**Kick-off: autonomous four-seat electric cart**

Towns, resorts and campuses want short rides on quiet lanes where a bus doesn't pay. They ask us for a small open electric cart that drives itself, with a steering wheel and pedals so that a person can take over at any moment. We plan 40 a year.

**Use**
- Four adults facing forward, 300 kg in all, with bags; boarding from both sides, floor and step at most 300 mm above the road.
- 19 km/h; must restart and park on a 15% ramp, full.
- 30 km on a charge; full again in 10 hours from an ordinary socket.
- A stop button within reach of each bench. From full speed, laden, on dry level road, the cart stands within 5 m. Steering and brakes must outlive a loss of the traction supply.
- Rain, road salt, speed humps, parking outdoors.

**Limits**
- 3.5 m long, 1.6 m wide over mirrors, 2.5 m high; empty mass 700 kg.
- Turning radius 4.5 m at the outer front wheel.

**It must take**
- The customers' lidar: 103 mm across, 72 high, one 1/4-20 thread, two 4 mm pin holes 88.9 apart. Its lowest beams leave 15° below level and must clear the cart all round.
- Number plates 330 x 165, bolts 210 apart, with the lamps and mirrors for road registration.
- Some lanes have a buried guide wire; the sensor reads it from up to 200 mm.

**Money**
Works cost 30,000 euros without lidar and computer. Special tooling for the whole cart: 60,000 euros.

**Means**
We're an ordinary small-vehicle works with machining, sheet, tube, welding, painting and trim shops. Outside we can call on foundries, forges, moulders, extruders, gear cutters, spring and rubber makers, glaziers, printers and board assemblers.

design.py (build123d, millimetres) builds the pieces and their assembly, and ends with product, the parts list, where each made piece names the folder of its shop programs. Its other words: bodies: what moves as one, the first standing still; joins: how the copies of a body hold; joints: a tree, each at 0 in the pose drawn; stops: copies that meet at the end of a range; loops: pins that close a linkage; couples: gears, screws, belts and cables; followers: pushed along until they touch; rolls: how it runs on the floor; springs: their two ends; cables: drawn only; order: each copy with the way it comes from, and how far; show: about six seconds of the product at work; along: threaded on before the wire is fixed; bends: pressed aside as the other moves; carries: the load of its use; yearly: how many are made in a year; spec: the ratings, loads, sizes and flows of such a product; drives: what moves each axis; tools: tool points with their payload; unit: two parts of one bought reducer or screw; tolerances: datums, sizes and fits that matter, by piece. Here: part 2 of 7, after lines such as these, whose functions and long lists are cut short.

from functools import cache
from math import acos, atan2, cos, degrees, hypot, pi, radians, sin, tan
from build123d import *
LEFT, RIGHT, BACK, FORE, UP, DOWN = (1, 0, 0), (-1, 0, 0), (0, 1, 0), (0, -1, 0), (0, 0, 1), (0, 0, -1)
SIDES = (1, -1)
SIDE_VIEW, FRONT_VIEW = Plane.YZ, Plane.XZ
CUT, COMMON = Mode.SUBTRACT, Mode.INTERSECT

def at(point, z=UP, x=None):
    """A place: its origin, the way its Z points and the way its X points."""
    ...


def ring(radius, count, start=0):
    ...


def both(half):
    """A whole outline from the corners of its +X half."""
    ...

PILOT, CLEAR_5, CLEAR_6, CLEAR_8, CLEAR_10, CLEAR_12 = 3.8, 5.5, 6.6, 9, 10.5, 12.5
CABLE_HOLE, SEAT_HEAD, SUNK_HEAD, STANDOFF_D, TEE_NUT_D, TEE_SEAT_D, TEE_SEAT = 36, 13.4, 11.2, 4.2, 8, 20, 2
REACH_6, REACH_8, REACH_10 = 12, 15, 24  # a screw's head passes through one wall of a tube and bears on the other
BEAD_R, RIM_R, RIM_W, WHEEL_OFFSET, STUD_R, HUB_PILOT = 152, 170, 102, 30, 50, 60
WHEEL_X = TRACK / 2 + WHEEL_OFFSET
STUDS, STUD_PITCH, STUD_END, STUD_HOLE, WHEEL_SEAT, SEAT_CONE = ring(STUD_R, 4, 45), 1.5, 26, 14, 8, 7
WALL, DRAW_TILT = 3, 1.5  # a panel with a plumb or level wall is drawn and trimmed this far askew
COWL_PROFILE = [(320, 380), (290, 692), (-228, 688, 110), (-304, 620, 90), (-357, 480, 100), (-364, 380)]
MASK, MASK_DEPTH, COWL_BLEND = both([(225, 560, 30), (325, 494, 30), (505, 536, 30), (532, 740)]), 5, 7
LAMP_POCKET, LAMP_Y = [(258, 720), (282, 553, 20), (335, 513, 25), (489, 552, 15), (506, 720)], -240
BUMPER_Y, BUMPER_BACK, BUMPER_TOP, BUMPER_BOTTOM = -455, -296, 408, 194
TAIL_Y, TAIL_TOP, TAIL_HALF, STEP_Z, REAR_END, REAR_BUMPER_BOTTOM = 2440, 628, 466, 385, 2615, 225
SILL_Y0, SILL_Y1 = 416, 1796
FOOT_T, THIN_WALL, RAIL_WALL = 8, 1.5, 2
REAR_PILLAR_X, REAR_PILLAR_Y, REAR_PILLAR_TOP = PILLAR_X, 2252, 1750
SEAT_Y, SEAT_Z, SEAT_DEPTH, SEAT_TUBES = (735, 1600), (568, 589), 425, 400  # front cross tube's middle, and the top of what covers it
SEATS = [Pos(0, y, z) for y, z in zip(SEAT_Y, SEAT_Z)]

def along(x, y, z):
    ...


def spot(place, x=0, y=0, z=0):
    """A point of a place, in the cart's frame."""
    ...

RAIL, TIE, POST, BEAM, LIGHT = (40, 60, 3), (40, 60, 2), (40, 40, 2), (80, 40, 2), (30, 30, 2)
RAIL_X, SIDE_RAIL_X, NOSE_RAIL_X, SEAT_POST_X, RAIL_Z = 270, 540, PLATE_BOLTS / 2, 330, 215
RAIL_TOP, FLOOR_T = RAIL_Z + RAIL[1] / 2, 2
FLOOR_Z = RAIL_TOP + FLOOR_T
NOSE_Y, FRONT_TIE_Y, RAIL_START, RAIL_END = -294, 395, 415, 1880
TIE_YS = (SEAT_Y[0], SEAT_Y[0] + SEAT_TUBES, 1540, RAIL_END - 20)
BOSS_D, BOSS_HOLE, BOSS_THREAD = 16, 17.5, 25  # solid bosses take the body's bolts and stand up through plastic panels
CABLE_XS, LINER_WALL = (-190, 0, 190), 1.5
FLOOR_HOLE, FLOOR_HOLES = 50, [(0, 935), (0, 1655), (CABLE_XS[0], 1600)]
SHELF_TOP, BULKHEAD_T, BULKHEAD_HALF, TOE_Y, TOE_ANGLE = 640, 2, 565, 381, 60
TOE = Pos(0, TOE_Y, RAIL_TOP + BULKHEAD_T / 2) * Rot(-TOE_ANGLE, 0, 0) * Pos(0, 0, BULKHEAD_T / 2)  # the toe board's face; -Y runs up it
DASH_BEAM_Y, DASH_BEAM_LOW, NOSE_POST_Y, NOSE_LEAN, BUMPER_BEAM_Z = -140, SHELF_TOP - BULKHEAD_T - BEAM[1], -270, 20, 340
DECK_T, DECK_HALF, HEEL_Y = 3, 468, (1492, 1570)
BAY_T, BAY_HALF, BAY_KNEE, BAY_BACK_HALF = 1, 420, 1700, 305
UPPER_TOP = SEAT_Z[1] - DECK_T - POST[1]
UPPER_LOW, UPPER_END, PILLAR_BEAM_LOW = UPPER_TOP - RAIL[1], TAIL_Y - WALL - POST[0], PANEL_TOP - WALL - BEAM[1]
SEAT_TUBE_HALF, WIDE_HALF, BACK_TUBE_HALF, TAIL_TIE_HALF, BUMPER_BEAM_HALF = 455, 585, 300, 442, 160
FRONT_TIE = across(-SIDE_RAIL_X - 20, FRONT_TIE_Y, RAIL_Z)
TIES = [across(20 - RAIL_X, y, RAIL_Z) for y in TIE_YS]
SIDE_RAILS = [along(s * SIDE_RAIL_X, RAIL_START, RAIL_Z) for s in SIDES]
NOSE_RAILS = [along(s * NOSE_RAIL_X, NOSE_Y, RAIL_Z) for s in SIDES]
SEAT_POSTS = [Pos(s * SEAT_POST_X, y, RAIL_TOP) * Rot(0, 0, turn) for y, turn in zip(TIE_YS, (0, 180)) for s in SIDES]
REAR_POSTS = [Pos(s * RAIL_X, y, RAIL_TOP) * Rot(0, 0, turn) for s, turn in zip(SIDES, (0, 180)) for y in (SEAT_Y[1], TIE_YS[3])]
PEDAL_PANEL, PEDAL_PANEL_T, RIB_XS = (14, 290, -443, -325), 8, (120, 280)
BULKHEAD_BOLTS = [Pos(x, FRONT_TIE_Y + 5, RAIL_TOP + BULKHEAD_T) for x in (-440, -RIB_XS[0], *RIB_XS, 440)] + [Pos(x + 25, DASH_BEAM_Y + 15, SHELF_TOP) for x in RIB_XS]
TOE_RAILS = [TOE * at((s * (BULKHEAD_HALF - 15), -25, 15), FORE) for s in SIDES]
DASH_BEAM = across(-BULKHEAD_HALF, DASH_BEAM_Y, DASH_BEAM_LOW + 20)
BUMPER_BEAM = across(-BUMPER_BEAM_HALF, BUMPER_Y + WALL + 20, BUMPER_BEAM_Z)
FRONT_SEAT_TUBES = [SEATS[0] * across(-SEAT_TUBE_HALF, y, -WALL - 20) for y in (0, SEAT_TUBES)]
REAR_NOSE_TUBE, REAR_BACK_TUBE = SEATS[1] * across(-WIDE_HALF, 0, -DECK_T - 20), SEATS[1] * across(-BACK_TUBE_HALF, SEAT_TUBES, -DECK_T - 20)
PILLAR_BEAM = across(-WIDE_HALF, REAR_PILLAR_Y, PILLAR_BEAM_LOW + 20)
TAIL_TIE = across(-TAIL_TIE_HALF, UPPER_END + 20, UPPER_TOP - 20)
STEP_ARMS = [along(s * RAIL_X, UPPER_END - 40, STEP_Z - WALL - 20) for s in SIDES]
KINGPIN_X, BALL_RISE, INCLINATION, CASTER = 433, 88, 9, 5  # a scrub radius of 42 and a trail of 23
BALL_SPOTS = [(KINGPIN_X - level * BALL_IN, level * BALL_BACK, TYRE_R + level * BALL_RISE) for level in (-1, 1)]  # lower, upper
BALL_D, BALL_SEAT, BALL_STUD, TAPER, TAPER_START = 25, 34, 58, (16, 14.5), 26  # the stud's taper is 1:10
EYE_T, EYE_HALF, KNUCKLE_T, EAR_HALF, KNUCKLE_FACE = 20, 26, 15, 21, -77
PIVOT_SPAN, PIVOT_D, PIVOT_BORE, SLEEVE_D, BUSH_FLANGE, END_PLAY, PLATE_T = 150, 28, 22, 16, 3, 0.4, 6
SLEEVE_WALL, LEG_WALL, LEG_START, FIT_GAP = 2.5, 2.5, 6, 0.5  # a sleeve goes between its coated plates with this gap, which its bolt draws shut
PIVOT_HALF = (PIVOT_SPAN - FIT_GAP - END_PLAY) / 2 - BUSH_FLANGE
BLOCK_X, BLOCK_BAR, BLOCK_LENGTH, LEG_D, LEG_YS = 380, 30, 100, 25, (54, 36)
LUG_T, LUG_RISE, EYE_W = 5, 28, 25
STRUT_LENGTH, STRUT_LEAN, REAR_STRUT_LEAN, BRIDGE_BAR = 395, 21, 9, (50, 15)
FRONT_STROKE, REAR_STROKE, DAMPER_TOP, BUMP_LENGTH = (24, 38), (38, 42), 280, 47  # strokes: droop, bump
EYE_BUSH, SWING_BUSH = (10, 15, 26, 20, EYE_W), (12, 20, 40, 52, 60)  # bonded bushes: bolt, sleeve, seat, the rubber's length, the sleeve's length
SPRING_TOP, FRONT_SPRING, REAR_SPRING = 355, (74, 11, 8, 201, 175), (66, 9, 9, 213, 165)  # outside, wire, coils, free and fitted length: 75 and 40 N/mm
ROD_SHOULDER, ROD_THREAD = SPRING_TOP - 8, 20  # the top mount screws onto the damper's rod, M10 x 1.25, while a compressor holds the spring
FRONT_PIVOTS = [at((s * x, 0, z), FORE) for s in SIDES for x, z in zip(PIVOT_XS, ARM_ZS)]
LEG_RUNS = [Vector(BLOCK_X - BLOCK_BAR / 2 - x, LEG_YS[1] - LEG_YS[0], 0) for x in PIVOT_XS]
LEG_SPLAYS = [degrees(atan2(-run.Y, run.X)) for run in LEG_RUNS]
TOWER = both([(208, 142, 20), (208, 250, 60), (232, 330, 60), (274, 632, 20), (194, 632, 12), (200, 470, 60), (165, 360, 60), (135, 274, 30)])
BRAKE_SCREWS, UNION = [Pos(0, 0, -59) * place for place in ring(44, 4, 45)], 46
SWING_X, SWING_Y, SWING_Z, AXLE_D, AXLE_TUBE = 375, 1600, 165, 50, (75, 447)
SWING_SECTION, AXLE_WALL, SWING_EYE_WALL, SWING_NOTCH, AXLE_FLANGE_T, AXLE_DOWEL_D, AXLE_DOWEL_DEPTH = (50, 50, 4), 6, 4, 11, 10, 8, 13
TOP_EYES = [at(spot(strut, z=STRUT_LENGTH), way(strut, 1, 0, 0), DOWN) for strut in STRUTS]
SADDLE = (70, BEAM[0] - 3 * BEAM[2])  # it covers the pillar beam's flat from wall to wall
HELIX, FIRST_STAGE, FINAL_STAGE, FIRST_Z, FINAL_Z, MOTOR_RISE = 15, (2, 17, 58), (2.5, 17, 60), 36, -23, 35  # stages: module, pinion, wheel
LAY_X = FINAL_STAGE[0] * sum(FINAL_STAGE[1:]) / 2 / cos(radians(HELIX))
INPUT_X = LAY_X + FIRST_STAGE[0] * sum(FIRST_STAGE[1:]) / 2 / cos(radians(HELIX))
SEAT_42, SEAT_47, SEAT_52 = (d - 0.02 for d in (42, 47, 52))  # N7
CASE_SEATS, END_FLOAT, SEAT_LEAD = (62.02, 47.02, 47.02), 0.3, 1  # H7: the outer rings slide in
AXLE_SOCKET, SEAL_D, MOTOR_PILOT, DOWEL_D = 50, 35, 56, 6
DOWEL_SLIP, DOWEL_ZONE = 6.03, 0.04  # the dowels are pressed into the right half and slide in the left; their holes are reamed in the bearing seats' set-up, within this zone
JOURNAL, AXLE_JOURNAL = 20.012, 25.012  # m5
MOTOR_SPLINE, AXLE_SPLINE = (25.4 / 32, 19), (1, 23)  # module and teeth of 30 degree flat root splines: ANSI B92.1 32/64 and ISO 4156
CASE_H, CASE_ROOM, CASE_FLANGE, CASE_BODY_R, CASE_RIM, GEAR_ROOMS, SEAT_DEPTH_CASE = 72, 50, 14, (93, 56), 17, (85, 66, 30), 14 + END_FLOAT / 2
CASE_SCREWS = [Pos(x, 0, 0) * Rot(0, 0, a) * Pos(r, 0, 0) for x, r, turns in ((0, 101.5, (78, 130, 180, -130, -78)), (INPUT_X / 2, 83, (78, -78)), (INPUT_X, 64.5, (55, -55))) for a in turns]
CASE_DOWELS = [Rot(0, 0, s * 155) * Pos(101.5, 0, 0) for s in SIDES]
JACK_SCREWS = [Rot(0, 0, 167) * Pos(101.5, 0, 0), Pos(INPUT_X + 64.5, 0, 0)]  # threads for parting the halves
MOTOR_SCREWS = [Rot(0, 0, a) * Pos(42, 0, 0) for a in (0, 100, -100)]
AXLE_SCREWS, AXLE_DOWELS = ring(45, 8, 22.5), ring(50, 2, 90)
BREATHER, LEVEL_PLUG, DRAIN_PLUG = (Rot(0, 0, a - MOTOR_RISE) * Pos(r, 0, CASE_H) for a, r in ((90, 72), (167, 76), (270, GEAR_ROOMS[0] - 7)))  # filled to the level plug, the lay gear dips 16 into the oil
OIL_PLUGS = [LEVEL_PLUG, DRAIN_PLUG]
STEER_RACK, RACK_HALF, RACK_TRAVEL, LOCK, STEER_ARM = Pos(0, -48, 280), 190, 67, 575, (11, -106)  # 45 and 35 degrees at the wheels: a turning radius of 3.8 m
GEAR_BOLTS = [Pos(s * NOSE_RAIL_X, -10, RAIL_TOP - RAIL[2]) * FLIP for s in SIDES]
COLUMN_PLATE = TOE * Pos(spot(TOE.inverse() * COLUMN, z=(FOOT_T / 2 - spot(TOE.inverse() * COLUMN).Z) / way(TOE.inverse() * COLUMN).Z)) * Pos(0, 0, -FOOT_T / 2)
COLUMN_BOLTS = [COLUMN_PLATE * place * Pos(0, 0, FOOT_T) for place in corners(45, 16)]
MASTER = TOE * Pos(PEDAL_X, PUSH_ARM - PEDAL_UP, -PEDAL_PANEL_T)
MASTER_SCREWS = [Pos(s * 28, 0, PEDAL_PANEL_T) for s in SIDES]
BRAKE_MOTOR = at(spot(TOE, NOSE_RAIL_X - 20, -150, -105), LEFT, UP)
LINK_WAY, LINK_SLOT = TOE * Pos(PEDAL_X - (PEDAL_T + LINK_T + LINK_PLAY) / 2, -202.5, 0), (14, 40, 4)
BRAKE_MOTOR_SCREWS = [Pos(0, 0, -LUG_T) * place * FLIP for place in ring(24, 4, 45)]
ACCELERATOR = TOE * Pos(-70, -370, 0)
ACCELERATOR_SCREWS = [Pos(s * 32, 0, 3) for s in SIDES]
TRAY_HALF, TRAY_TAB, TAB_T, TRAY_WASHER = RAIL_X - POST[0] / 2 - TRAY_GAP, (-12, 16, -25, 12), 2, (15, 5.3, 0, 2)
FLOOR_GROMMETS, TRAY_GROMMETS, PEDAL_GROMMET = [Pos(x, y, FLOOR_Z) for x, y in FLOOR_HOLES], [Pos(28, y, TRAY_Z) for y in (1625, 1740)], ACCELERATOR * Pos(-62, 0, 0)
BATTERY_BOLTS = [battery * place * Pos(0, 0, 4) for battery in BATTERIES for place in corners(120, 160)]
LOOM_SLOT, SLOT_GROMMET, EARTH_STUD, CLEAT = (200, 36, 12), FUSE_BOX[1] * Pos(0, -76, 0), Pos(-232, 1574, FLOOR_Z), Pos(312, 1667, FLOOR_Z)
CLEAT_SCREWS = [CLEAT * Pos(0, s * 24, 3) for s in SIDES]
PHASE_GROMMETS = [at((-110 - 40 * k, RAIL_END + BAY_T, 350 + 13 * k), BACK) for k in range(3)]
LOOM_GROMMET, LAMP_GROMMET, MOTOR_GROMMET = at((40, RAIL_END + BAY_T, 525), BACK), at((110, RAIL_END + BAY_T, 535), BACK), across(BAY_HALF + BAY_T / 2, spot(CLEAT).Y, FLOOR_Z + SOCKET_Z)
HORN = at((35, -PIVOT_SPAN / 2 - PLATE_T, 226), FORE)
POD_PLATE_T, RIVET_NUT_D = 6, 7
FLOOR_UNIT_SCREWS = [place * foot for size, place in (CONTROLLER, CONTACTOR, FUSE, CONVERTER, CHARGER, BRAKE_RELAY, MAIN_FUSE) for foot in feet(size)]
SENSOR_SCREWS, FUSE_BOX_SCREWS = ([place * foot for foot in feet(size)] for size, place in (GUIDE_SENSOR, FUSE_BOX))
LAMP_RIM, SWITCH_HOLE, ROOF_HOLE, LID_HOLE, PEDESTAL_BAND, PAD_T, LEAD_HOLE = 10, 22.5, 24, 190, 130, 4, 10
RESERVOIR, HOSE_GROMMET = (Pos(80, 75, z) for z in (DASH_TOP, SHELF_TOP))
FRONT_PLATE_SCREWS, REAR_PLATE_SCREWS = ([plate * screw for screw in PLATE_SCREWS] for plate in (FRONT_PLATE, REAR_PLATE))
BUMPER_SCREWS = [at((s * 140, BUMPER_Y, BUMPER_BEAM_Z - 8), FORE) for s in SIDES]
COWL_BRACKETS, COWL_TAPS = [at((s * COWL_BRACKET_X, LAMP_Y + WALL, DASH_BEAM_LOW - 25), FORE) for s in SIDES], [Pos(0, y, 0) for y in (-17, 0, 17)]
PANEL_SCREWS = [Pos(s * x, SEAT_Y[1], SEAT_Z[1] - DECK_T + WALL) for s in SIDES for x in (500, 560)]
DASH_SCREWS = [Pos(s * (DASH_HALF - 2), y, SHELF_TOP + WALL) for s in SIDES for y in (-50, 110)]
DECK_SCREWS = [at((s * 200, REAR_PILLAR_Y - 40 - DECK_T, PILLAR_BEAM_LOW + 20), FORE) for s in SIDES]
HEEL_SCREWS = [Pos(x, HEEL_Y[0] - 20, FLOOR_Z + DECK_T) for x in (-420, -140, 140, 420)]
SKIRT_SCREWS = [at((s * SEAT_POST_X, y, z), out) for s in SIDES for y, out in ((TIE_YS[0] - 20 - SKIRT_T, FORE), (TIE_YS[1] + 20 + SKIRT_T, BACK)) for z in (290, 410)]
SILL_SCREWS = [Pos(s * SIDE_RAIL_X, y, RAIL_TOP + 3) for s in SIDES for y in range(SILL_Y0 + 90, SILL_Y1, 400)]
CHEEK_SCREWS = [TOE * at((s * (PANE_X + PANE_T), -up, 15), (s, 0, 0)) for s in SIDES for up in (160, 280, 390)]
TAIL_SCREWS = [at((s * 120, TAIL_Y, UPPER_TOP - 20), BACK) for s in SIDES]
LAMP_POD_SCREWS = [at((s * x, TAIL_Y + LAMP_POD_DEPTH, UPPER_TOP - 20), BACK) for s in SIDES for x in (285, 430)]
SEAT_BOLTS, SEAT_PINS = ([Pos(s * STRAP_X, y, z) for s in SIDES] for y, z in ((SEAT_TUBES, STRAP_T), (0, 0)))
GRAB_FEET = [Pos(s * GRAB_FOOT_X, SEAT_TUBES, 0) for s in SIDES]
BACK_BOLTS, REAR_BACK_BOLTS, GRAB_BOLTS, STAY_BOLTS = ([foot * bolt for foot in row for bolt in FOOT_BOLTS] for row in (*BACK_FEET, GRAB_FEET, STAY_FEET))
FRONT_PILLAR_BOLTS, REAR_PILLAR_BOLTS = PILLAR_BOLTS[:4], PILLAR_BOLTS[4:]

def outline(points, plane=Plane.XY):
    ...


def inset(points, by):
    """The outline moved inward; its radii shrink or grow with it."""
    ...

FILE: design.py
def rect(u0, u1, v0, v1, r=0):
    return [(u0, v0, r), (u1, v0, r), (u1, v1, r), (u0, v1, r)]


def centred(w, h, r=0):
    return rect(-w / 2, w / 2, -h / 2, h / 2, r)


def belt(r0, r1, distance):
    """The face round a circle at the origin and another on the X axis."""
    a = acos((r0 - r1) / distance)
    near, far = [(r0 * cos(a), s * r0 * sin(a)) for s in SIDES], [(distance + r1 * cos(a), s * r1 * sin(a)) for s in SIDES]
    return Face(Wire([Edge.make_three_point_arc(near[0], (-r0, 0), near[1]), Edge.make_line(near[1], far[1]),
                      Edge.make_three_point_arc(far[1], (distance + r1, 0), far[0]), Edge.make_line(far[0], near[0])]))


def prism(shape, start, end, plane=Plane.XY, mode=Mode.ADD):
    """Extrudes an outline or a face between two offsets of its plane."""
    section = outline(shape) if isinstance(shape, list) else shape
    return extrude(plane.offset(min(start, end)) * section, abs(end - start), dir=plane.z_dir, mode=mode)


def turned(profile, place=Location(), mode=Mode.ADD):
    """Revolves a profile of (radius, z) about the place's Z."""
    return revolve(place * outline(profile, Plane.XZ), Axis.Z.located(place), mode=mode)


def rod(d, z0, z1, places=(Location(),), mode=Mode.ADD):
    """A cylinder along the Z of each place."""
    add([place * Solid.make_cylinder(d / 2, z1 - z0, Plane.XY.offset(z0)) for place in places], mode=mode)


def drill(d, places, depth, piece=Location()):
    """A hole down the -Z of each place; piece is where the piece stands among those places."""
    rod(d, -depth, 1, [piece.inverse() * place for place in places], CUT)


def stepped(*steps, c=0.5):
    """The profile of a shaft from its start and its (diameter, end) steps, chamfered at each outer corner."""
    z, profile, last = steps[0], [(0, steps[0])], 0
    for (d, end), (after, _) in zip(steps[1:], [*steps[2:], (0, 0)]):
        profile += [(d / 2 - c, z), (d / 2, z + c)] if d > last + 2 * c else [(d / 2, z)]
        profile += [(d / 2, end - c), (d / 2 - c, end)] if d > after + 2 * c else [(d / 2, end)]
        z, last = end, d
    return profile + [(0, z)]


def threaded_end(d, relief, thread, end):
    """The last three steps of a shaft: a seat, a relief and a thread."""
    return (d, end - relief[2]), (relief[0], end - relief[1]), (thread, end)


def hexagon(across):
    return [(across / 3 ** 0.5 * cos(k * pi / 3), across / 3 ** 0.5 * sin(k * pi / 3)) for k in range(6)]


def creases(solid):
    """The edges at which two faces meet at an angle."""
    beside = {}
    for side in solid.faces():
        for rim in side.edges():
            beside.setdefault(rim, []).append(side)
    return [rim for rim, two in beside.items() if len(two) == 2 and two[0].normal_at(rim @ 0.5).dot(two[1].normal_at(rim @ 0.5)) < 0.995]


def tub(plan, steps, r, skin=0):
    """A body that rises from a plan through (height, inset) steps, with rounded creases above its first step; skin takes that much off it all round."""
    wall = inset([(d, z) for z, d in steps] + [(900, steps[-1][0]), (900, steps[0][0])], skin)[:-2]
    with BuildPart() as body:
        loft([outline(inset(plan, d), Plane.XY.offset(z)) for d, z, _ in wall], ruled=True)
        if r:
            fillet([e for e in creases(body.part) if abs((e @ 0.5).Z - wall[0][1]) > 1], r - skin)
    return body.part


def blended(side, front, r, skin=0):
    """The body that a side view and a front view have in common, with all its edges rounded."""
    with BuildPart() as body:
        prism(inset(side, skin), -1000, 1000, SIDE_VIEW)
        prism(inset(front, skin), -3000, 1000, FRONT_VIEW, COMMON)
        fillet(body.edges(), r - skin)
    return body.part


def box_tube(w, h, wall, length, mitres=(0, 0)):
    """Hollow section along Z from 0, w along X and h along Y; a mitre leans its end about X."""
    section = centred(w, h, 1.5 * wall)
    prism(outline(section) - outline(inset(section, wall)), -h * bool(mitres[0]), length + h * bool(mitres[1]))
    for z, angle, keep in zip((0, length), mitres, (Keep.TOP, Keep.BOTTOM)):
        if angle:
            split(bisect_by=Plane(Pos(0, 0, z) * Rot(angle, 0, 0)), keep=keep)


def round_tube(d, wall, z0, z1):
    turned(rect(d / 2 - wall, d / 2, z0, z1))


def bent_tube(path, d, wall=0):
    start = Plane(path @ 0, z_dir=path % 0)
    sweep(Face(Wire.make_circle(d / 2, start), [Wire.make_circle(d / 2 - wall, start)] if wall else []), path)


def folded(line, t, r):
    """The section of a sheet that is folded along its middle line, with inside radius r."""
    spots, flanks = [Vector(*p) for p in line], []
    for side in SIDES:
        flank = []
        for k, p in enumerate(spots):
            a = ((p - spots[k - 1]) if k else (spots[1] - p)).normalized()
            b = (spots[k + 1] - p).normalized() if k < len(spots) - 1 else a
            q = p + Vector(-a.Y - b.Y, a.X + b.X, 0) * (side * t / 2 / (1 + a.dot(b)))
            flank.append((q.X, q.Y, (r if a.cross(b).Z * side > 0 else r + t) if 0 < k < len(spots) - 1 else 0))
        flanks += flank[::side]
    return flanks


def teeth(module, count, helix=0, backlash=0.1, tip=1.0, root=1.25, flank=20):
    """The cross section of an involute gear or spline, a tooth on +X."""
    pitch = module * count / cos(radians(helix)) / 2
    pressure = atan2(tan(radians(flank)), cos(radians(helix)))
    base, outer, inner = pitch * cos(pressure), pitch + tip * module, pitch - root * module
    low = max(base, inner)

    def spot(k, side, r):
        roll = acos(min(base / r, 1))
        a = 2 * pi * k / count + side * (pi / count / 2 - backlash / pitch / 2 + tan(pressure) - pressure - tan(roll) + roll)
        return (r * cos(a), r * sin(a))

    rim = []
    for k in range(count):
        for side in (-1, 1):
            rim.append(Edge.make_three_point_arc(*(spot(k, side, r) for r in (low, 0.6 * low + 0.4 * outer, outer))))
            if inner < base:
                rim.append(Edge.make_line(spot(k, side, inner), spot(k, side, low)))
        rim += [Edge.make_line(spot(k, -1, outer), spot(k, 1, outer)), Edge.make_line(spot(k, 1, inner), spot(k + 1, -1, inner))]
    return Face(Wire(rim))


def helical(module, count, helix, z0, z1):
    """Helical teeth between two heights; half way up, a tooth lies on +X."""
    twist = degrees((z1 - z0) * sin(radians(helix)) * 2 / (module * count))
    section = Pos(0, 0, z0) * Rot(0, 0, -twist / 2) * teeth(module, count, helix)
    add(Solid.extrude_linear_with_rotation(section, (0, 0, z0), (0, 0, z1 - z0), twist))


def splined(module, count, z0, z1):
    prism(teeth(module, count, backlash=0.05, tip=0.5, root=0.75, flank=30), z0, z1)


def socket_section(module, count):
    return teeth(module, count, backlash=-0.03, tip=0.75, root=0.45, flank=30)


def other_hand(piece):
    with BuildPart() as p:
        add(piece)
        mirror(about=Plane.YZ, mode=Mode.REPLACE)
    return p.part


PITCH = {3: 0.5, 4: 0.7, 5: 0.8, 6: 1, 8: 1.25, 10: 1.5, 12: 1.75, 16: 2}
TAP_DRILL = {4: 3.3, 5: 4.2, 8: 6.8, 10: 8.5, 12: 10.2}


def tapped(d, places, depth):
    """Blind threads, drilled three pitches deeper."""
    drill(d, places, depth)
    drill(TAP_DRILL[d], places, depth + 3 * PITCH[d])


def keyway(d, width, depth, z0, z1):
    """A DIN 6885 seat in the +X side of a shaft."""
    with BuildSketch() as seat:
        SlotOverall(z1 - z0, width, rotation=90)
    prism(Pos(0, (z0 + z1) / 2) * seat.face(), d / 2 - depth, d, SIDE_VIEW, CUT)


def member(section, length, place=Location(), holes=(), mitres=(0, 0)):
    """A length of hollow section with its (diameter, places, depth) holes."""
    with BuildPart() as p:
        box_tube(*section, length, mitres)
        for hole in holes:
            drill(*hole, place)
    return p.part


def plate(shape, t, holes=(), place=Location()):
    """A flat piece with its (diameter, places) holes."""
    with BuildPart() as p:
        prism(shape, 0, t)
        for d, places in holes:
            rod(d, -100, 100, [place.inverse() * hole for hole in places], CUT)
    return p.part


def disc(d):
    return Face(Wire.make_circle(d / 2))


def round_piece(profile):
    with BuildPart() as p:
        turned(profile)
    return p.part


def sleeve(d, bore, z0, z1):
    return round_piece(rect(bore / 2, d / 2, z0, z1))


def bent_piece(path, d, wall=0):
    with BuildPart() as p:
        bent_tube(path, d, wall)
    return p.part


# ---------------------------------------------------------------- Standard parts

ACROSS_FLATS = {8: 13, 10: 16, 12: 18, 16: 24}


def hex_bolt(d, length):
    with BuildPart() as p:
        prism(hexagon(ACROSS_FLATS[d]), 0, {8: 5.3, 10: 6.4, 12: 7.5}[d])
        rod(d, -length, 0)
    return p.part


def cap_screw(d, length):
    with BuildPart() as p:
        turned(stepped(-length, (d, 0), ({3: 5.5, 4: 7, 5: 8.5, 6: 10, 6.35: 9.5, 8: 13, 10: 16}[d], d), c=0.3))
        prism(hexagon(0.8 * d), d / 2, d, mode=CUT)
    return p.part


def button_screw(d, length):
    with BuildPart() as p:
        turned([(0, -length), (d / 2, -length), (d / 2, 0), (0.875 * d, 0), (0.875 * d, 0.08 * d), (0.4 * d, 0.55 * d), (0, 0.55 * d)])
        prism(hexagon(0.6 * d), 1, d, mode=CUT)
    return p.part


def sunk_screw(d, length, head):
    return round_piece([(0, -length), (d / 2 - 0.5, -length), (d / 2, 0.5 - length), (d / 2, (d - head) / 2), (head / 2, 0), (0, 0)])


def tapping_screw(length):
    return round_piece([(0, -length), (0.5, -length), (2.4, 3.8 - length), (2.4, 0), (4.55, 0), (4.55, 2.3), (3, 4), (0, 4)])


def nut(d, height, flats=None, collar=0):
    with BuildPart() as p:
        prism(hexagon(flats or ACROSS_FLATS[d]), 0, height)
        if collar:
            rod(flats - 1, height, height + collar)
        rod(d, 0, height + collar, mode=CUT)
    return p.part


def ball_track(bore, d, width, gap=0):
    r = bore / 2 + 0.16 * (d - bore)
    return [(r + 5 * gap, 0), (r + 5 * gap, width / 3 - gap), (r + 2 + gap, width / 3 - gap), (r + 2 + gap, 2 * width / 3 + gap), (r + 5 * gap, 2 * width / 3 + gap), (r + 5 * gap, width)]


def inner_ring(bore, d, width):
    return round_piece([*ball_track(bore, d, width), (bore / 2, width), (bore / 2, 0)])


def outer_ring(bore, d, width):
    return round_piece([*ball_track(bore, d, width, 0.05), (d / 2, width), (d / 2, 0)])


def raceway(d, z):
    """The radius of a taper roller bearing's outer track."""
    return d / 2 - 2 - z * tan(radians(14))


def taper_cone(bore, d, width, cone, cup):
    """The inner ring with its rollers; its back lies at 0."""
    return round_piece([(bore / 2, 0), (bore / 2 + 4, 0), (bore / 2 + 4, 2), (raceway(d, 2), 2), (raceway(d, cone), cone), (bore / 2, cone)])


def taper_cup(bore, d, width, cone, cup):
    return round_piece([(raceway(d, width - cup) + 0.05, width - cup), (d / 2, width - cup), (d / 2, width), (raceway(d, width) + 0.05, width)])


def bush_rubber(bolt, core, seat, length, over):
    return sleeve(seat + 0.4, core + 0.1, -length / 2, length / 2)


def bush_sleeve(bolt, core, seat, length, over):
    """Its bolt clamps it, and the rubber twists round it."""
    return sleeve(core, bolt + 0.2, -over / 2, over / 2)


def parallel_key(width, height, length):
    """DIN 6885 A; it stands on x = 0 and is centred along Z."""
    with BuildPart() as p:
        with BuildSketch(SIDE_VIEW):
            SlotOverall(length, width, rotation=90)
        extrude(amount=height)
    return p.part


# ---------------------------------------------------------------- Frame

def cable_holes(y):
    return CABLE_HOLE, [at((x, y + 20, RAIL_Z), BACK) for x in CABLE_XS], 41


def make_cable_liner():
    return sleeve(CABLE_HOLE, CABLE_HOLE - 2 * LINER_WALL, -TIE[0] - 2, 2)


def make_lead_liner():
    """Takes the stop button's lead through the seat tube and the grab rail's foot."""
    return sleeve(LEAD_HOLE, LEAD_HOLE - 2 * LINER_WALL, -POST[1] - WALL - 3, FOOT_T + 3)


def make_outlet_liner():
    """Takes that lead out of the grab rail."""
    return sleeve(LEAD_HOLE, LEAD_HOLE - 2 * LINER_WALL, -RAIL_WALL - 2, 4)


def make_frame_boss():
    with BuildPart() as p:
        rod(BOSS_D, -POST[1] - WALL, 0)
        tapped(8, [Location()], BOSS_THREAD)
    return p.part


def make_front_tie():
    return member(RAIL, 2 * SIDE_RAIL_X + 40, FRONT_TIE, [cable_holes(FRONT_TIE_Y), (BOSS_D, BULKHEAD_BOLTS[:5], 10)])


def make_main_rail():
    return member(RAIL, RAIL_END - RAIL_START)


def make_side_rail():
    return member(TIE, SILL_Y1 - 6 - RAIL_START, SIDE_RAILS[0], [(PILOT, SILL_SCREWS[:4], 10)])


def make_cross_tie():
    return member(TIE, 2 * RAIL_X - 40, TIES[0], [cable_holes(TIE_YS[0])])


def make_outrigger():
    return member(TIE, SIDE_RAIL_X - RAIL_X - 40)


def make_nose_rail():
    return member(RAIL, FRONT_TIE_Y - 20 - NOSE_Y, NOSE_RAILS[0], [(CLEAR_8, GEAR_BOLTS[:1], 4), (REACH_8, up(GEAR_BOLTS[:1], RAIL[1] - RAIL[2]), 4), (RIVET_NUT_D, SENSOR_SCREWS[:1], 10)])


def make_spine_rail():
    """Carries the nose rail's bending on to the first cross tie."""
    return member(RAIL, TIE_YS[0] - 20 - RAIL_START)


def make_floor_bearer():
    return member(LIGHT, TIE_YS[2] - TIE_YS[1] - 40)


def make_nose_post():
    return member(POST, (DASH_BEAM_LOW - RAIL_TOP) / cos(radians(NOSE_LEAN)), mitres=(NOSE_LEAN, NOSE_LEAN))


def make_bumper_iron():
    post_face = NOSE_POST_Y + (BUMPER_BEAM_Z - RAIL_TOP) * tan(radians(NOSE_LEAN)) - 20 / cos(radians(NOSE_LEAN))
    return member(POST, post_face - BUMPER_Y - WALL - 40, mitres=(0, NOSE_LEAN))


def make_bumper_beam():
    return member(POST, 2 * BUMPER_BEAM_HALF, BUMPER_BEAM, [(PILOT, FRONT_PLATE_SCREWS + BUMPER_SCREWS, 30)])


def make_dash_beam():
    return member(BEAM, 2 * BULKHEAD_HALF, DASH_BEAM, [(BOSS_D, FRONT_PILLAR_BOLTS + BULKHEAD_BOLTS[5:], 60)])


def make_toe_rail():
    return member(LIGHT, 405, TOE_RAILS[0], [(PILOT, CHEEK_SCREWS[:3], 40)])


def make_seat_post():
    return member(POST, SEAT_Z[0] - WALL - 40 - RAIL_TOP, SEAT_POSTS[0], [(PILOT, SKIRT_SCREWS[:2], 10)])


def make_front_nose_tube():
    return member(POST, 2 * SEAT_TUBE_HALF, SEATS[0].inverse() * FRONT_SEAT_TUBES[0], [(BOSS_D, SEAT_PINS, 60)])


def make_front_back_tube():
    return member(POST, 2 * SEAT_TUBE_HALF, SEATS[0].inverse() * FRONT_SEAT_TUBES[1], [(BOSS_D, SEAT_BOLTS + BACK_BOLTS + GRAB_BOLTS, 60), (LEAD_HOLE, GRAB_FEET[:1], 60)])


def make_rear_post():
    return member(POST, UPPER_LOW - RAIL_TOP)


def make_tray_tab():
    return plate(rect(*TRAY_TAB), TAB_T, [(PILOT, [Location()])])


def make_upper_rail():
    return member(RAIL, UPPER_END - SEAT_Y[1] + 20)


def make_rear_nose_tube():
    return member(POST, 2 * WIDE_HALF, REAR_NOSE_TUBE, [(PILOT, PANEL_SCREWS, 10), (BOSS_D, each(SEATS[1:], SEAT_PINS), 60)])


def make_rear_back_tube():
    return member(POST, 2 * BACK_TUBE_HALF, SEATS[1].inverse() * REAR_BACK_TUBE, [(BOSS_D, SEAT_BOLTS + REAR_BACK_BOLTS, 60)])


def make_beam_riser():
    """As wide as the pillar beam, so that their walls stand on each other."""
    return member(BEAM, PILLAR_BEAM_LOW - UPPER_TOP)


def make_pillar_beam():
    return member(BEAM, 2 * WIDE_HALF, PILLAR_BEAM, [(BOSS_D, REAR_PILLAR_BOLTS, 60), (PILOT, DECK_SCREWS, 10)])


def make_tail_tie():
    return member(POST, 2 * TAIL_TIE_HALF, TAIL_TIE, [(PILOT, TAIL_SCREWS, 10), (PILOT, LAMP_POD_SCREWS, 40)])


def make_drop_post():
    return member(POST, UPPER_LOW - STEP_Z + WALL)


def make_step_arm():
    return member(POST, 240, STEP_ARMS[0], [(BOSS_D, STAY_BOLTS[:2], 60)])


def make_floor():
    shape = both([(SIDE_RAIL_X - 12, RAIL_START), (SIDE_RAIL_X - 12, TIE_YS[2] + 15), (BAY_HALF + 4, TIE_YS[2] + 15, 10), (BAY_HALF + 4, BAY_KNEE), (BAY_BACK_HALF + 2, RAIL_END + 4)])
    windows = [Pos(0, 0, -RAIL_TOP) * place * outline(centred(POST[0] + 1, POST[1] + 1)) for place in SEAT_POSTS + REAR_POSTS]
    return plate(outline(shape) - windows, FLOOR_T, [(CLEAR_8, BATTERY_BOLTS + [EARTH_STUD]), (PILOT, FLOOR_UNIT_SCREWS + HEEL_SCREWS + CLEAT_SCREWS), (FLOOR_HOLE, FLOOR_GROMMETS)], Pos(0, 0, RAIL_TOP))


BAY_FOLD = (BAY_T, 2)
BAY_LINE = both([(BAY_HALF, HEEL_Y[0]), (BAY_HALF, BAY_KNEE), (BAY_BACK_HALF, RAIL_END + BAY_T / 2)])


def make_bay_wall():
    """Shuts the electrics off from the rear wheels and the road; it is stitch welded, and its edges get seam sealer."""
    tube_low, tube_back = SEAT_Z[1] - DECK_T - POST[1] - 1, SEAT_Y[1] + POST[0] / 2 + 1
    with BuildPart() as p:
        prism(folded(BAY_LINE, *BAY_FOLD), FLOOR_Z, SEAT_Z[1] - DECK_T - 0.5)
        prism(centred(1000, 500), -DECK_T - 0.5, 100, Plane(HEEL), CUT)
        prism(rect(HEEL_Y[0], tube_back, tube_low, SEAT_Z[1]), -500, 500, SIDE_VIEW, CUT)
        for s in SIDES:
            prism(centred(RAIL[0] + 2, RAIL[1] + 2, 4), -5, 5, Plane(along(s * RAIL_X, RAIL_END, UPPER_TOP - RAIL[1] / 2)), CUT)
        for kind, places in (("Phase", PHASE_GROMMETS), ("Loom", [LOOM_GROMMET]), ("Twin", [LAMP_GROMMET, MOTOR_GROMMET])):
            drill(GROMMETS[kind][0], places, 3)
    return p.part


BULKHEAD_FOLD = (BULKHEAD_T, 3)
BULKHEAD_LINE = [(RAIL_START - 3, RAIL_TOP + 1), (TOE_Y, RAIL_TOP + 1), (TOE_Y - (SHELF_TOP - RAIL_TOP - 2) / tan(radians(TOE_ANGLE)), SHELF_TOP - 1), (DASH_BEAM_Y - 38, SHELF_TOP - 1)]


def make_bulkhead():
    """The toe board and the shelf over the front wheels."""
    with BuildPart() as p:
        prism(folded(BULKHEAD_LINE, *BULKHEAD_FOLD), -BULKHEAD_HALF, BULKHEAD_HALF, SIDE_VIEW)
        drill(CLEAR_8, FRONT_PILLAR_BOLTS + BULKHEAD_BOLTS, 12)
        drill(PILOT, DASH_SCREWS + FUSE_BOX_SCREWS + [ACCELERATOR * screw for screw in ACCELERATOR_SCREWS], 10)
        prism(inset(rect(*PEDAL_PANEL, 3), -0.3), -5, 1, Plane(TOE), CUT)
        prism(centred(*LINK_SLOT), -5, 1, Plane(LINK_WAY), CUT)
        drill(CABLE_HOLE, [PEDAL_GROMMET, HOSE_GROMMET], 5)
        prism(centred(*LOOM_SLOT), -5, 1, Plane(SLOT_GROMMET), CUT)
    return p.part


def make_pedal_panel():
    """Let into the toe board; it carries the brake pedal, the master cylinder and the steering column."""
    x, y, _ = spot(TOE.inverse() * COLUMN_PLATE)
    shape = outline(rect(*PEDAL_PANEL, 3)) - outline(rect(x - 28, x + 28, y - 70, y + 33, 27))
    return plate(shape, PEDAL_PANEL_T, [(8, COLUMN_BOLTS), (CLEAR_8, each([MASTER], MASTER_SCREWS)), (20, [MASTER])], TOE)


def make_bulkhead_rib():
    """Runs under the toe board and the shelf, from the front tie to the dash beam."""
    toe = lambda y, deep, *r: (*tuple(spot(TOE, 0, y, -deep))[1:], *r)
    high, low, shelf, end = PEDAL_PANEL[2] - 1, PEDAL_PANEL[3] + 1, SHELF_TOP - BULKHEAD_T, DASH_BEAM_Y + BEAM[0] / 2 + 1
    knee = (toe(0, BULKHEAD_T)[1] - shelf) / sin(radians(TOE_ANGLE))
    return plate([toe(-14, BULKHEAD_T), toe(low, BULKHEAD_T), toe(low, PEDAL_PANEL_T), toe(high, PEDAL_PANEL_T), toe(high, BULKHEAD_T), toe(knee, BULKHEAD_T, 5),
                  (end, shelf), (end, shelf - 16), toe(knee + 28, 48, 60), toe(low, 44), toe(-14, 16)], PLATE_T)


def make_slot_grommet():
    with BuildPart() as p:
        for lip, z0, z1 in ((3, 0, 2), (0, -BULKHEAD_T, 0), (1, -BULKHEAD_T - 2, -BULKHEAD_T)):
            prism(inset(centred(*LOOM_SLOT), -lip), z0, z1)
        prism(inset(centred(*LOOM_SLOT), 3), -5, 3, mode=CUT)
    return p.part


def make_suspension_plate():
    windows = [outline(rect(s * NOSE_RAIL_X - 21, s * NOSE_RAIL_X + 21, RAIL_TOP - 61.5, RAIL_TOP, 2)) for s in SIDES]
    return plate(outline(TOWER) - windows, PLATE_T, [(CLEAR_10, FRONT_PIVOTS), (REACH_10, TOP_EYES[:2]), (CLEAR_8, [HORN])], FRONT_VIEW.location)


def make_strut_bridge():
    """Spaces the suspension plates, and carries the lugs of a strut's top eye."""
    return plate(centred(*BRIDGE_BAR), PIVOT_SPAN)


def make_swing_lug():
    y, z = TIE_YS[2] + 20 - SWING_Y, RAIL_Z - 30 - SWING_Z
    return plate([(y - 35, z), (y, z), (y, z + 56), (y + 15, z + 56), (22, 12, 20), (22, -20, 18), (y + 5, -20, 20)], PLATE_T, [(CLEAR_12, [Location()])])


def make_lug():
    return plate([(-LUG_RISE, -15), (15, -15, 14), (15, 15, 14), (-LUG_RISE, 15)], LUG_T, [(CLEAR_10, [Location()])])


def make_strut_saddle():
    """Leads a rear strut's load into both side walls of the pillar beam."""
    return plate(centred(*SADDLE, 6), PLATE_T)


def make_strut_lug():
    top, (fore, aft) = LUG_RISE - PLATE_T, (REAR_PILLAR_Y - spot(TOP_EYES[2]).Y - s * (SADDLE[1] / 2 - PLATE_T) for s in SIDES)
    return plate([(fore, top), (fore, top - 5), (-14, -15, 14), (14, -15, 14), (aft, top - 5), (aft, top)], LUG_T, [(CLEAR_10, [Location()])])


COWL_BAR, COWL_THREAD = (12, 50), 12


def make_cowl_bracket():
    with BuildPart() as p:
        prism(centred(*COWL_BAR), LAMP_Y + WALL - DASH_BEAM_Y, 0)
        tapped(5, COWL_TAPS, COWL_THREAD)
    return p.part


def make_cowl_former():
    """Stands on a nose post, close behind the cowl, and takes a push on it."""
    face = lambda z: (NOSE_POST_Y + (z - RAIL_TOP) * tan(radians(NOSE_LEAN)) - 20 / cos(radians(NOSE_LEAN)), z)
    inside = lambda sunk: Pos(2, 0) * outline(inset(COWL_PROFILE, WALL + sunk + 1))
    shape = inside(MASK_DEPTH) + (inside(0) & outline(rect(-400, 0, 400, 535)))
    return plate(shape & outline([(-400, 445), face(445), face(540), (-200, 700), (-400, 700)]), 3, [(60, [Pos(-265, 540)])])


def make_actuator_bracket():
    foot = RAIL_Z - 20 - spot(BRAKE_MOTOR).Z
    return plate([(foot, -36), (36, -36, 30), (36, 36, 30), (foot, 36)], LUG_T, [(30.2, [Location()]), (CLEAR_5, BRAKE_MOTOR_SCREWS)])


# ---------------------------------------------------------------- Suspension

def make_pivot_tube():
    return sleeve(PIVOT_D, PIVOT_BORE, -PIVOT_HALF, PIVOT_HALF)


BUSH_R, BUSH_BORE_R, BUSH_LENGTH = PIVOT_BORE / 2 + 0.04, SLEEVE_D / 2 + 0.1, 22
BUSH_PROFILE = [(BUSH_BORE_R, 0.5 - BUSH_LENGTH), (BUSH_BORE_R + 0.5, -BUSH_LENGTH), (BUSH_R - 0.6, -BUSH_LENGTH), (BUSH_R, 1 - BUSH_LENGTH), (BUSH_R, 0), (PIVOT_D / 2, 0), (PIVOT_D / 2, BUSH_FLANGE),
                (BUSH_BORE_R + 0.5, BUSH_FLANGE), (BUSH_BORE_R, BUSH_FLANGE - 0.5)]


def make_pivot_bush():
    return round_piece(BUSH_PROFILE)


def crush_sleeve(span):
    return sleeve(SLEEVE_D, SLEEVE_D - 2 * SLEEVE_WALL, (FIT_GAP - span) / 2, (span - FIT_GAP) / 2)


def make_pivot_sleeve():
    return crush_sleeve(PIVOT_SPAN)


def wishbone_leg(run, splay):
    """Notched round the pivot tube, mitred against the block."""
    with BuildPart() as p:
        round_tube(LEG_D, LEG_WALL, LEG_START, run.length + 5)
        split(bisect_by=Plane(Pos(0, 0, run.length) * Rot(splay, 0, 0)), keep=Keep.BOTTOM)
        rod(PIVOT_D, -20, 20, [Rot(90 + splay, 0, 0)], CUT)
    return p.part


def make_lower_leg():
    return wishbone_leg(LEG_RUNS[0], LEG_SPLAYS[0])


def make_upper_leg():
    return wishbone_leg(LEG_RUNS[1], LEG_SPLAYS[1])


def make_wishbone_block():
    with BuildPart() as p:
        Box(BLOCK_BAR, BLOCK_BAR, BLOCK_LENGTH)
    return p.part


def tongue(reach, half, root):
    """An outline round the origin that widens to its root at X = reach."""
    return [(reach, -root), (reach, root), (-half, half, half - 2), (-half, -half, half - 2)]

def ball_eye(x):
    return plate(tongue(x - BLOCK_X - BLOCK_BAR / 2, EYE_HALF, EYE_HALF + 6), EYE_T, [(BALL_SEAT, [Location()])])


def make_lower_eye():
    return ball_eye(BALL_SPOTS[0][0])


def make_upper_eye():
    return ball_eye(BALL_SPOTS[1][0])


def make_ball_joint():
    """Pressed into its eye from the side away from the stud, so that the wheel's load seats its flange; its boot is not drawn"""
    r, back = BALL_SEAT / 2 + 0.04, -EYE_T / 2
    with BuildPart() as p:
        turned([(0, back - 7), (r - 4, back - 7), (r + 3, back - 4), (r + 3, back), (r, back), (r, -back), (r - 1, 1 - back), (12.5, 1 - back), (9.5, 5), (0, 5)])
        Sphere(BALL_D / 2 + 0.05, mode=CUT)
    return p.part


def make_joint_ball():
    end = TAPER_START + KNUCKLE_T - 1
    with BuildPart() as p:
        Sphere(BALL_D / 2)
        turned([(0, 0), (7, 0), (7, TAPER_START - 8), (TAPER[0] / 2, TAPER_START - 2), (TAPER[0] / 2, TAPER_START), (TAPER[1] / 2 + 0.05, end), (6, end), (6, BALL_STUD), (0, BALL_STUD)])
    return p.part


def rod_end(ball, d, width, shank, reach, thread):
    """A ball joint's housing; its shank points to -X."""
    with BuildPart() as p:
        rod(d, -width / 2, width / 2)
        rod(shank, d / 2 - 4, reach, [at((0, 0, 0), RIGHT)])
        Sphere(ball / 2 + 0.05, mode=CUT)
        drill(thread, [at((-reach, 0, 0), RIGHT)], 26)
    return p.part


def joint_ball(ball, bore, half):
    with BuildPart() as p:
        Sphere(ball / 2)
        rod(bore + 4, -half, half)
        rod(bore + 0.1, -half, half, mode=CUT)
    return p.part


def knuckle_ear(x):
    """Takes a ball joint's stud, which enters at Z = 0."""
    with BuildPart() as p:
        prism(tongue(WHEEL_X + KNUCKLE_FACE - x, EAR_HALF, EAR_HALF), 0, KNUCKLE_T)
        turned([(0, 0), (TAPER[0] / 2, 0), (TAPER[1] / 2, KNUCKLE_T), (0, KNUCKLE_T)], mode=CUT)
    return p.part


def make_lower_ear():
    return knuckle_ear(BALL_SPOTS[0][0])


def make_upper_ear():
    return knuckle_ear(BALL_SPOTS[1][0])


B30204, B30205, CONE_BACKS = (20, 47, 15.25, 14, 12), (25, 52, 16.25, 15, 13), (4, -50)  # bore, outside, and the widths of bearing, cone and cup
CUP_BACKS = (CONE_BACKS[0] - B30204[2], CONE_BACKS[1] + B30205[2])
SHIM_T, HUB_SEAL = 0.5, (52, 32, -57.5, -50.5)  # the nut clamps the outer cone on a shim, which is picked to leave the bearings 0.05 of end play
HUB_NUT_Z, STUB_END, COTTER_D, COTTER = 7, 28, 4, at((0, 0, 22.5), BACK)  # a DIN 935 M16 castle nut and its ISO 1234 split pin
SPINDLE_SHOULDER, HUB_RELIEF = CONE_BACKS[0] - B30204[3] - SHIM_T, (13, 22, 25)  # a relief: its diameter, and from where to where below the shaft's end
SPINDLE_PROFILE = stepped(KNUCKLE_FACE - 6, (32, CONE_BACKS[1]), (25, SPINDLE_SHOULDER), *threaded_end(20, HUB_RELIEF, 16, STUB_END))


def make_spindle():
    with BuildPart() as p:
        turned(SPINDLE_PROFILE)
        rod(COTTER_D, -9, 9, [COTTER], CUT)
    return p.part


CASTLE_H = 19


def make_castle_nut():
    with BuildPart() as p:
        prism(hexagon(ACROSS_FLATS[16]), 0, 13)
        prism(disc(22) - [place * outline(centred(4.5, 30)) for place in ring(0, 3)], 13, CASTLE_H)
        rod(16, 0, CASTLE_H, mode=CUT)
    return p.part


def make_split_pin():
    """Its legs are spread after fitting."""
    with BuildPart() as p:
        rod(COTTER_D - 0.3, -12.5, 12)
        prism(Pos(0, -15) * (disc(7.4) - disc(3.7)), -1.2, 1.2, FRONT_VIEW)
        prism(both([(1.3, 11), (6.6, 13.6), (5.8, 15.2), (0, 12.4)]), -1.2, 1.2, FRONT_VIEW)
    return p.part


def make_brake_plate():
    """The knuckle's upright: spindle, ears and steering arm are welded to it."""
    quarter = [(22, 66, 6), (22, 52, 8), (45, 34, 8), (70, 34, 6)]
    return plate(both([*quarter, *[(x, -y, r) for x, y, r in reversed(quarter)]]), KNUCKLE_T, [(32.2, [Location()]), (8, BRAKE_SCREWS)])


def make_steering_arm():
    (x, y), root = STEER_ARM, WHEEL_X + KNUCKLE_FACE - KINGPIN_X
    return plate([(root, -22), (x - 8, -40, 20), (x - 16, y - 15, 13), (x + 15, y - 15, 13), (root, -62)], KNUCKLE_T, [(CLEAR_12, [Pos(x, y)])])


HUB_FLANGE = [(64.5, -15), (65, -14.5), (65, -5.5), (64.5, -5), (HUB_PILOT / 2 - 0.05, -5), (HUB_PILOT / 2 - 0.05, 6), (HUB_PILOT / 2 - 1, 7)]


FRONT_HUB_PROFILE = [(26.5, HUB_SEAL[2]), (32.5, HUB_SEAL[2]), (33, HUB_SEAL[2] + 0.5), (33, -15), *HUB_FLANGE, (24, 7), (SEAT_47 / 2, 6.5), (SEAT_47 / 2, CUP_BACKS[0]), (20.5, CUP_BACKS[0]),
                     (20.5, CUP_BACKS[1]), (SEAT_52 / 2, CUP_BACKS[1]), (SEAT_52 / 2, HUB_SEAL[2] + 0.5)]  # seats for a 30204 and its cap, a 30205 and its seal


def make_front_hub():
    with BuildPart() as p:
        turned(FRONT_HUB_PROFILE)
        rod(12.5, -15, -5, STUDS, CUT)
    return p.part


def make_grease_cap():
    """Its thin skirt is sprung into the hub."""
    r, top = SEAT_47 / 2 + 0.045, STUB_END + 2
    return round_piece([(r, 1.5), (r, 7), (r + 2, 7), (r + 2, 9), (r, 9), (r, top, 7), (0, top), (0, top - 1), (r - 1, top - 1, 6), (r - 1, 1.5)])


HUB_BORE, HUB_SEAT, HUB_BORE_END, SPLINE_BORE = 25, 24.97, -34, AXLE_SPLINE[0] * (AXLE_SPLINE[1] - 0.9)
REAR_HUB_PROFILE = [(13, -62), (16, -62), (16.5, -61.5), (16.5, -54), (22, -48), (22, -15), *HUB_FLANGE, (20, 7), (20, 1), (SPLINE_BORE / 2, 1), (SPLINE_BORE / 2, HUB_BORE_END), (HUB_BORE / 2, HUB_BORE_END), (HUB_BORE / 2, -61.5)]


def make_rear_hub():
    with BuildPart() as p:
        turned(REAR_HUB_PROFILE)
        rod(12.5, -15, -5, STUDS, CUT)
        prism(socket_section(*AXLE_SPLINE), HUB_BORE_END, 1, mode=CUT)
    return p.part


def make_wheel_stud():
    return round_piece(stepped(-19, (18, -15), (12.5, -6), (12, STUD_END)))


def seat_cone(start):
    """The profile of a wheel nut's seat, from this far above its small end."""
    return [(0, start), *[(STUD_HOLE / 2 + z * tan(radians(30)), z) for z in (start, SEAT_CONE)], (0, SEAT_CONE)]


WHEEL_NUT_THREAD = (1, 21)


def make_wheel_nut():
    with BuildPart() as p:
        turned(seat_cone(WHEEL_NUT_THREAD[0]))
        prism(hexagon(19), SEAT_CONE, 20)
        turned([(0, 19), (9, 19), (9, 27, 6), (0, 27)])
        rod(12, *WHEEL_NUT_THREAD, mode=CUT)
    return p.part


def make_brake_backplate():
    """With its two shoes and the wheel cylinder."""
    with BuildPart() as p:
        turned(rect(68, 79.5, -59, -23))
        prism(centred(200, 44), -60, 0, mode=CUT)
        prism(rect(54, 76, -23, 23, 4), -59, -30)
        turned([(22, -62), (93, -62), (93, -50), (90, -50), (90, -59), (22, -59)])
        rod(12, -70, -62, [Pos(UNION, s * UNION) for s in SIDES])  # hose union and bleeder
        drill(CLEAR_8, BRAKE_SCREWS, 5)
    return p.part


def make_brake_drum():
    with BuildPart() as p:
        turned([(HUB_PILOT / 2, -5), (80, -5), (80, -55), (88, -55), (86, 0, 6), (HUB_PILOT / 2, 0)])
        rod(13, -5, 0, STUDS, CUT)
    return p.part


def damper_eye(z):
    seat, half = EYE_BUSH[2], EYE_BUSH[3] / 2
    rod(seat + 7, -half, half, [at((0, 0, z), LEFT)])
    rod(seat, -half, half, [at((0, 0, z), LEFT)], CUT)


def damper_body(stroke, spring):
    """The piston meets its rebound stop at full droop; in bump the rubber on the rod takes the second half of the stroke."""
    (droop, bump), (d, wire, *_, length) = stroke, spring
    seat = SPRING_TOP - length
    with BuildPart() as p:
        turned(stepped(9, (18, 30), (32, seat - 4), (d + 2, seat), (d - 2 * wire - 3, seat + 8), (32, DAMPER_TOP)))
        damper_eye(0)
        rod(26.1, 195 - bump, 215 + droop, mode=CUT)
        rod(12.1, 200, DAMPER_TOP, mode=CUT)
    return p.part


def make_damper_rod():
    """Two flats hold it while the top mount is tightened."""
    with BuildPart() as p:
        turned(stepped(195, (26, 215), (12, ROD_SHOULDER), (10, ROD_SHOULDER + ROD_THREAD), c=0.2))
        prism(disc(14) - outline(centred(10, 16)), ROD_SHOULDER - 12, ROD_SHOULDER - 4, mode=CUT)
    return p.part


def top_mount(d, wire, *_):
    """The damper's upper eye with the spring's seat."""
    with BuildPart() as p:
        turned(stepped(ROD_SHOULDER, (d - 2 * wire - 3, SPRING_TOP), (d + 2, SPRING_TOP + 4), (18, STRUT_LENGTH - 9)))
        damper_eye(STRUT_LENGTH)
        rod(10, ROD_SHOULDER, ROD_SHOULDER + ROD_THREAD + 3, mode=CUT)
    return p.part


def make_bump_rubber():
    return round_piece([(5.9, -BUMP_LENGTH), (13, -BUMP_LENGTH), (18, 0), (5.9, 0)])


def coil(d, wire, coils, free, length):
    return sleeve(d, d - 2 * wire, 0, length)


def make_front_spring():
    return coil(*FRONT_SPRING)


def make_coil_spring():
    return coil(*REAR_SPRING)


# ---------------------------------------------------------------- Rear axle

def case_half(dowel_hole):
    """Z runs outward from the joint face."""
    with BuildPart() as p:
        prism(belt(*(r + CASE_RIM for r in CASE_BODY_R), INPUT_X), 0, CASE_FLANGE)
        prism(belt(*CASE_BODY_R, INPUT_X), CASE_FLANGE, CASE_H)
        for x, room, seat in zip((0, LAY_X, INPUT_X), GEAR_ROOMS, CASE_SEATS):
            rod(2 * room, 0, CASE_ROOM, [Pos(x, 0)], CUT)
            rod(seat, CASE_ROOM, CASE_ROOM + SEAT_DEPTH_CASE, [Pos(x, 0)], CUT)
            turned([(0, CASE_ROOM), (seat / 2 + SEAT_LEAD, CASE_ROOM), (seat / 2, CASE_ROOM + SEAT_LEAD), (0, CASE_ROOM + SEAT_LEAD)], Pos(x, 0), CUT)
            rod(SEAL_D, CASE_ROOM, CASE_ROOM + SEAT_DEPTH_CASE + 2, [Pos(x, 0)], CUT)
        rod(AXLE_SOCKET, CASE_ROOM, CASE_H, mode=CUT)
        rod(10, CASE_ROOM, CASE_H, AXLE_SCREWS, CUT)
        rod(AXLE_DOWEL_D, CASE_H - AXLE_DOWEL_DEPTH, CASE_H, AXLE_DOWELS, CUT)
        rod(CLEAR_8, 0, CASE_H, [Pos(INPUT_X, 0) * screw for screw in MOTOR_SCREWS], CUT)
        rod(dowel_hole, 0, CASE_FLANGE, CASE_DOWELS, CUT)
    return p.part


def make_left_gear_case():
    with BuildPart() as p:
        add(case_half(DOWEL_SLIP))
        rod(8, 0, CASE_FLANGE, CASE_SCREWS, CUT)
        rod(SEAL_D, CASE_ROOM, CASE_H, [Pos(INPUT_X, 0)], CUT)
        rod(MOTOR_PILOT, CASE_H - 2, CASE_H, [Pos(INPUT_X, 0)], CUT)
    return p.part


def make_right_gear_case():
    with BuildPart() as p:
        add(case_half(DOWEL_D))
        rod(CLEAR_8, 0, CASE_FLANGE, CASE_SCREWS, CUT)
        rod(8, 0, CASE_FLANGE, JACK_SCREWS, CUT)
        drill(12, [*OIL_PLUGS, BREATHER], CASE_H - CASE_ROOM)
    return p.part


def make_breather():
    with BuildPart() as p:
        turned(stepped(-12, (12, 8), (16, 16)))
        prism(hexagon(17), 0, 6)
    return p.part


# Teeth: module, count, helix, from, to
INPUT_TEETH, LAY_TEETH = (*FIRST_STAGE[:2], HELIX, FIRST_Z - 12, FIRST_Z + 12), (*FINAL_STAGE[:2], -HELIX, FINAL_Z - 15, FINAL_Z + 15)
LAY_GEAR_TEETH, FINAL_GEAR_TEETH = (*FIRST_STAGE[::2], -HELIX, -10, 10), (*FINAL_STAGE[::2], HELIX, -13, 13)
INPUT_SPLINE, SHAFT_SPLINE, HUB_SPLINE = (*MOTOR_SPLINE, 86, 108), (*AXLE_SPLINE, 12, 40), (*AXLE_SPLINE, WHEEL_X - 31, WHEEL_X - 1)
INPUT_RELIEF, SHAFT_RELIEF, SPLINE_RELIEF = (13.5, 22, 34), (21, 28, 41), (21, 59, 71)
INPUT_PROFILE = stepped(-64, (JOURNAL, -CASE_ROOM), (26, CASE_ROOM), (JOURNAL, INPUT_SPLINE[3] - INPUT_RELIEF[2]), (INPUT_RELIEF[0], INPUT_SPLINE[2] + 1))
LAY_BORE, LAY_SEAT, CROWN_BORE = 25, 25.04, 84
LAYSHAFT_PROFILE = stepped(-64, (JOURNAL, -CASE_ROOM), (26, FINAL_Z), (32, FIRST_Z - 10), (LAY_SEAT, CASE_ROOM), (JOURNAL, 64))
LAY_KEY, KEYWAY, NUT_RELIEF = (25, 8, 4, FIRST_Z - 8, FIRST_Z + 8), (8.03, 15.8), (13, 25, 29)  # DIN 6885: seats 4 and 3.3 deep
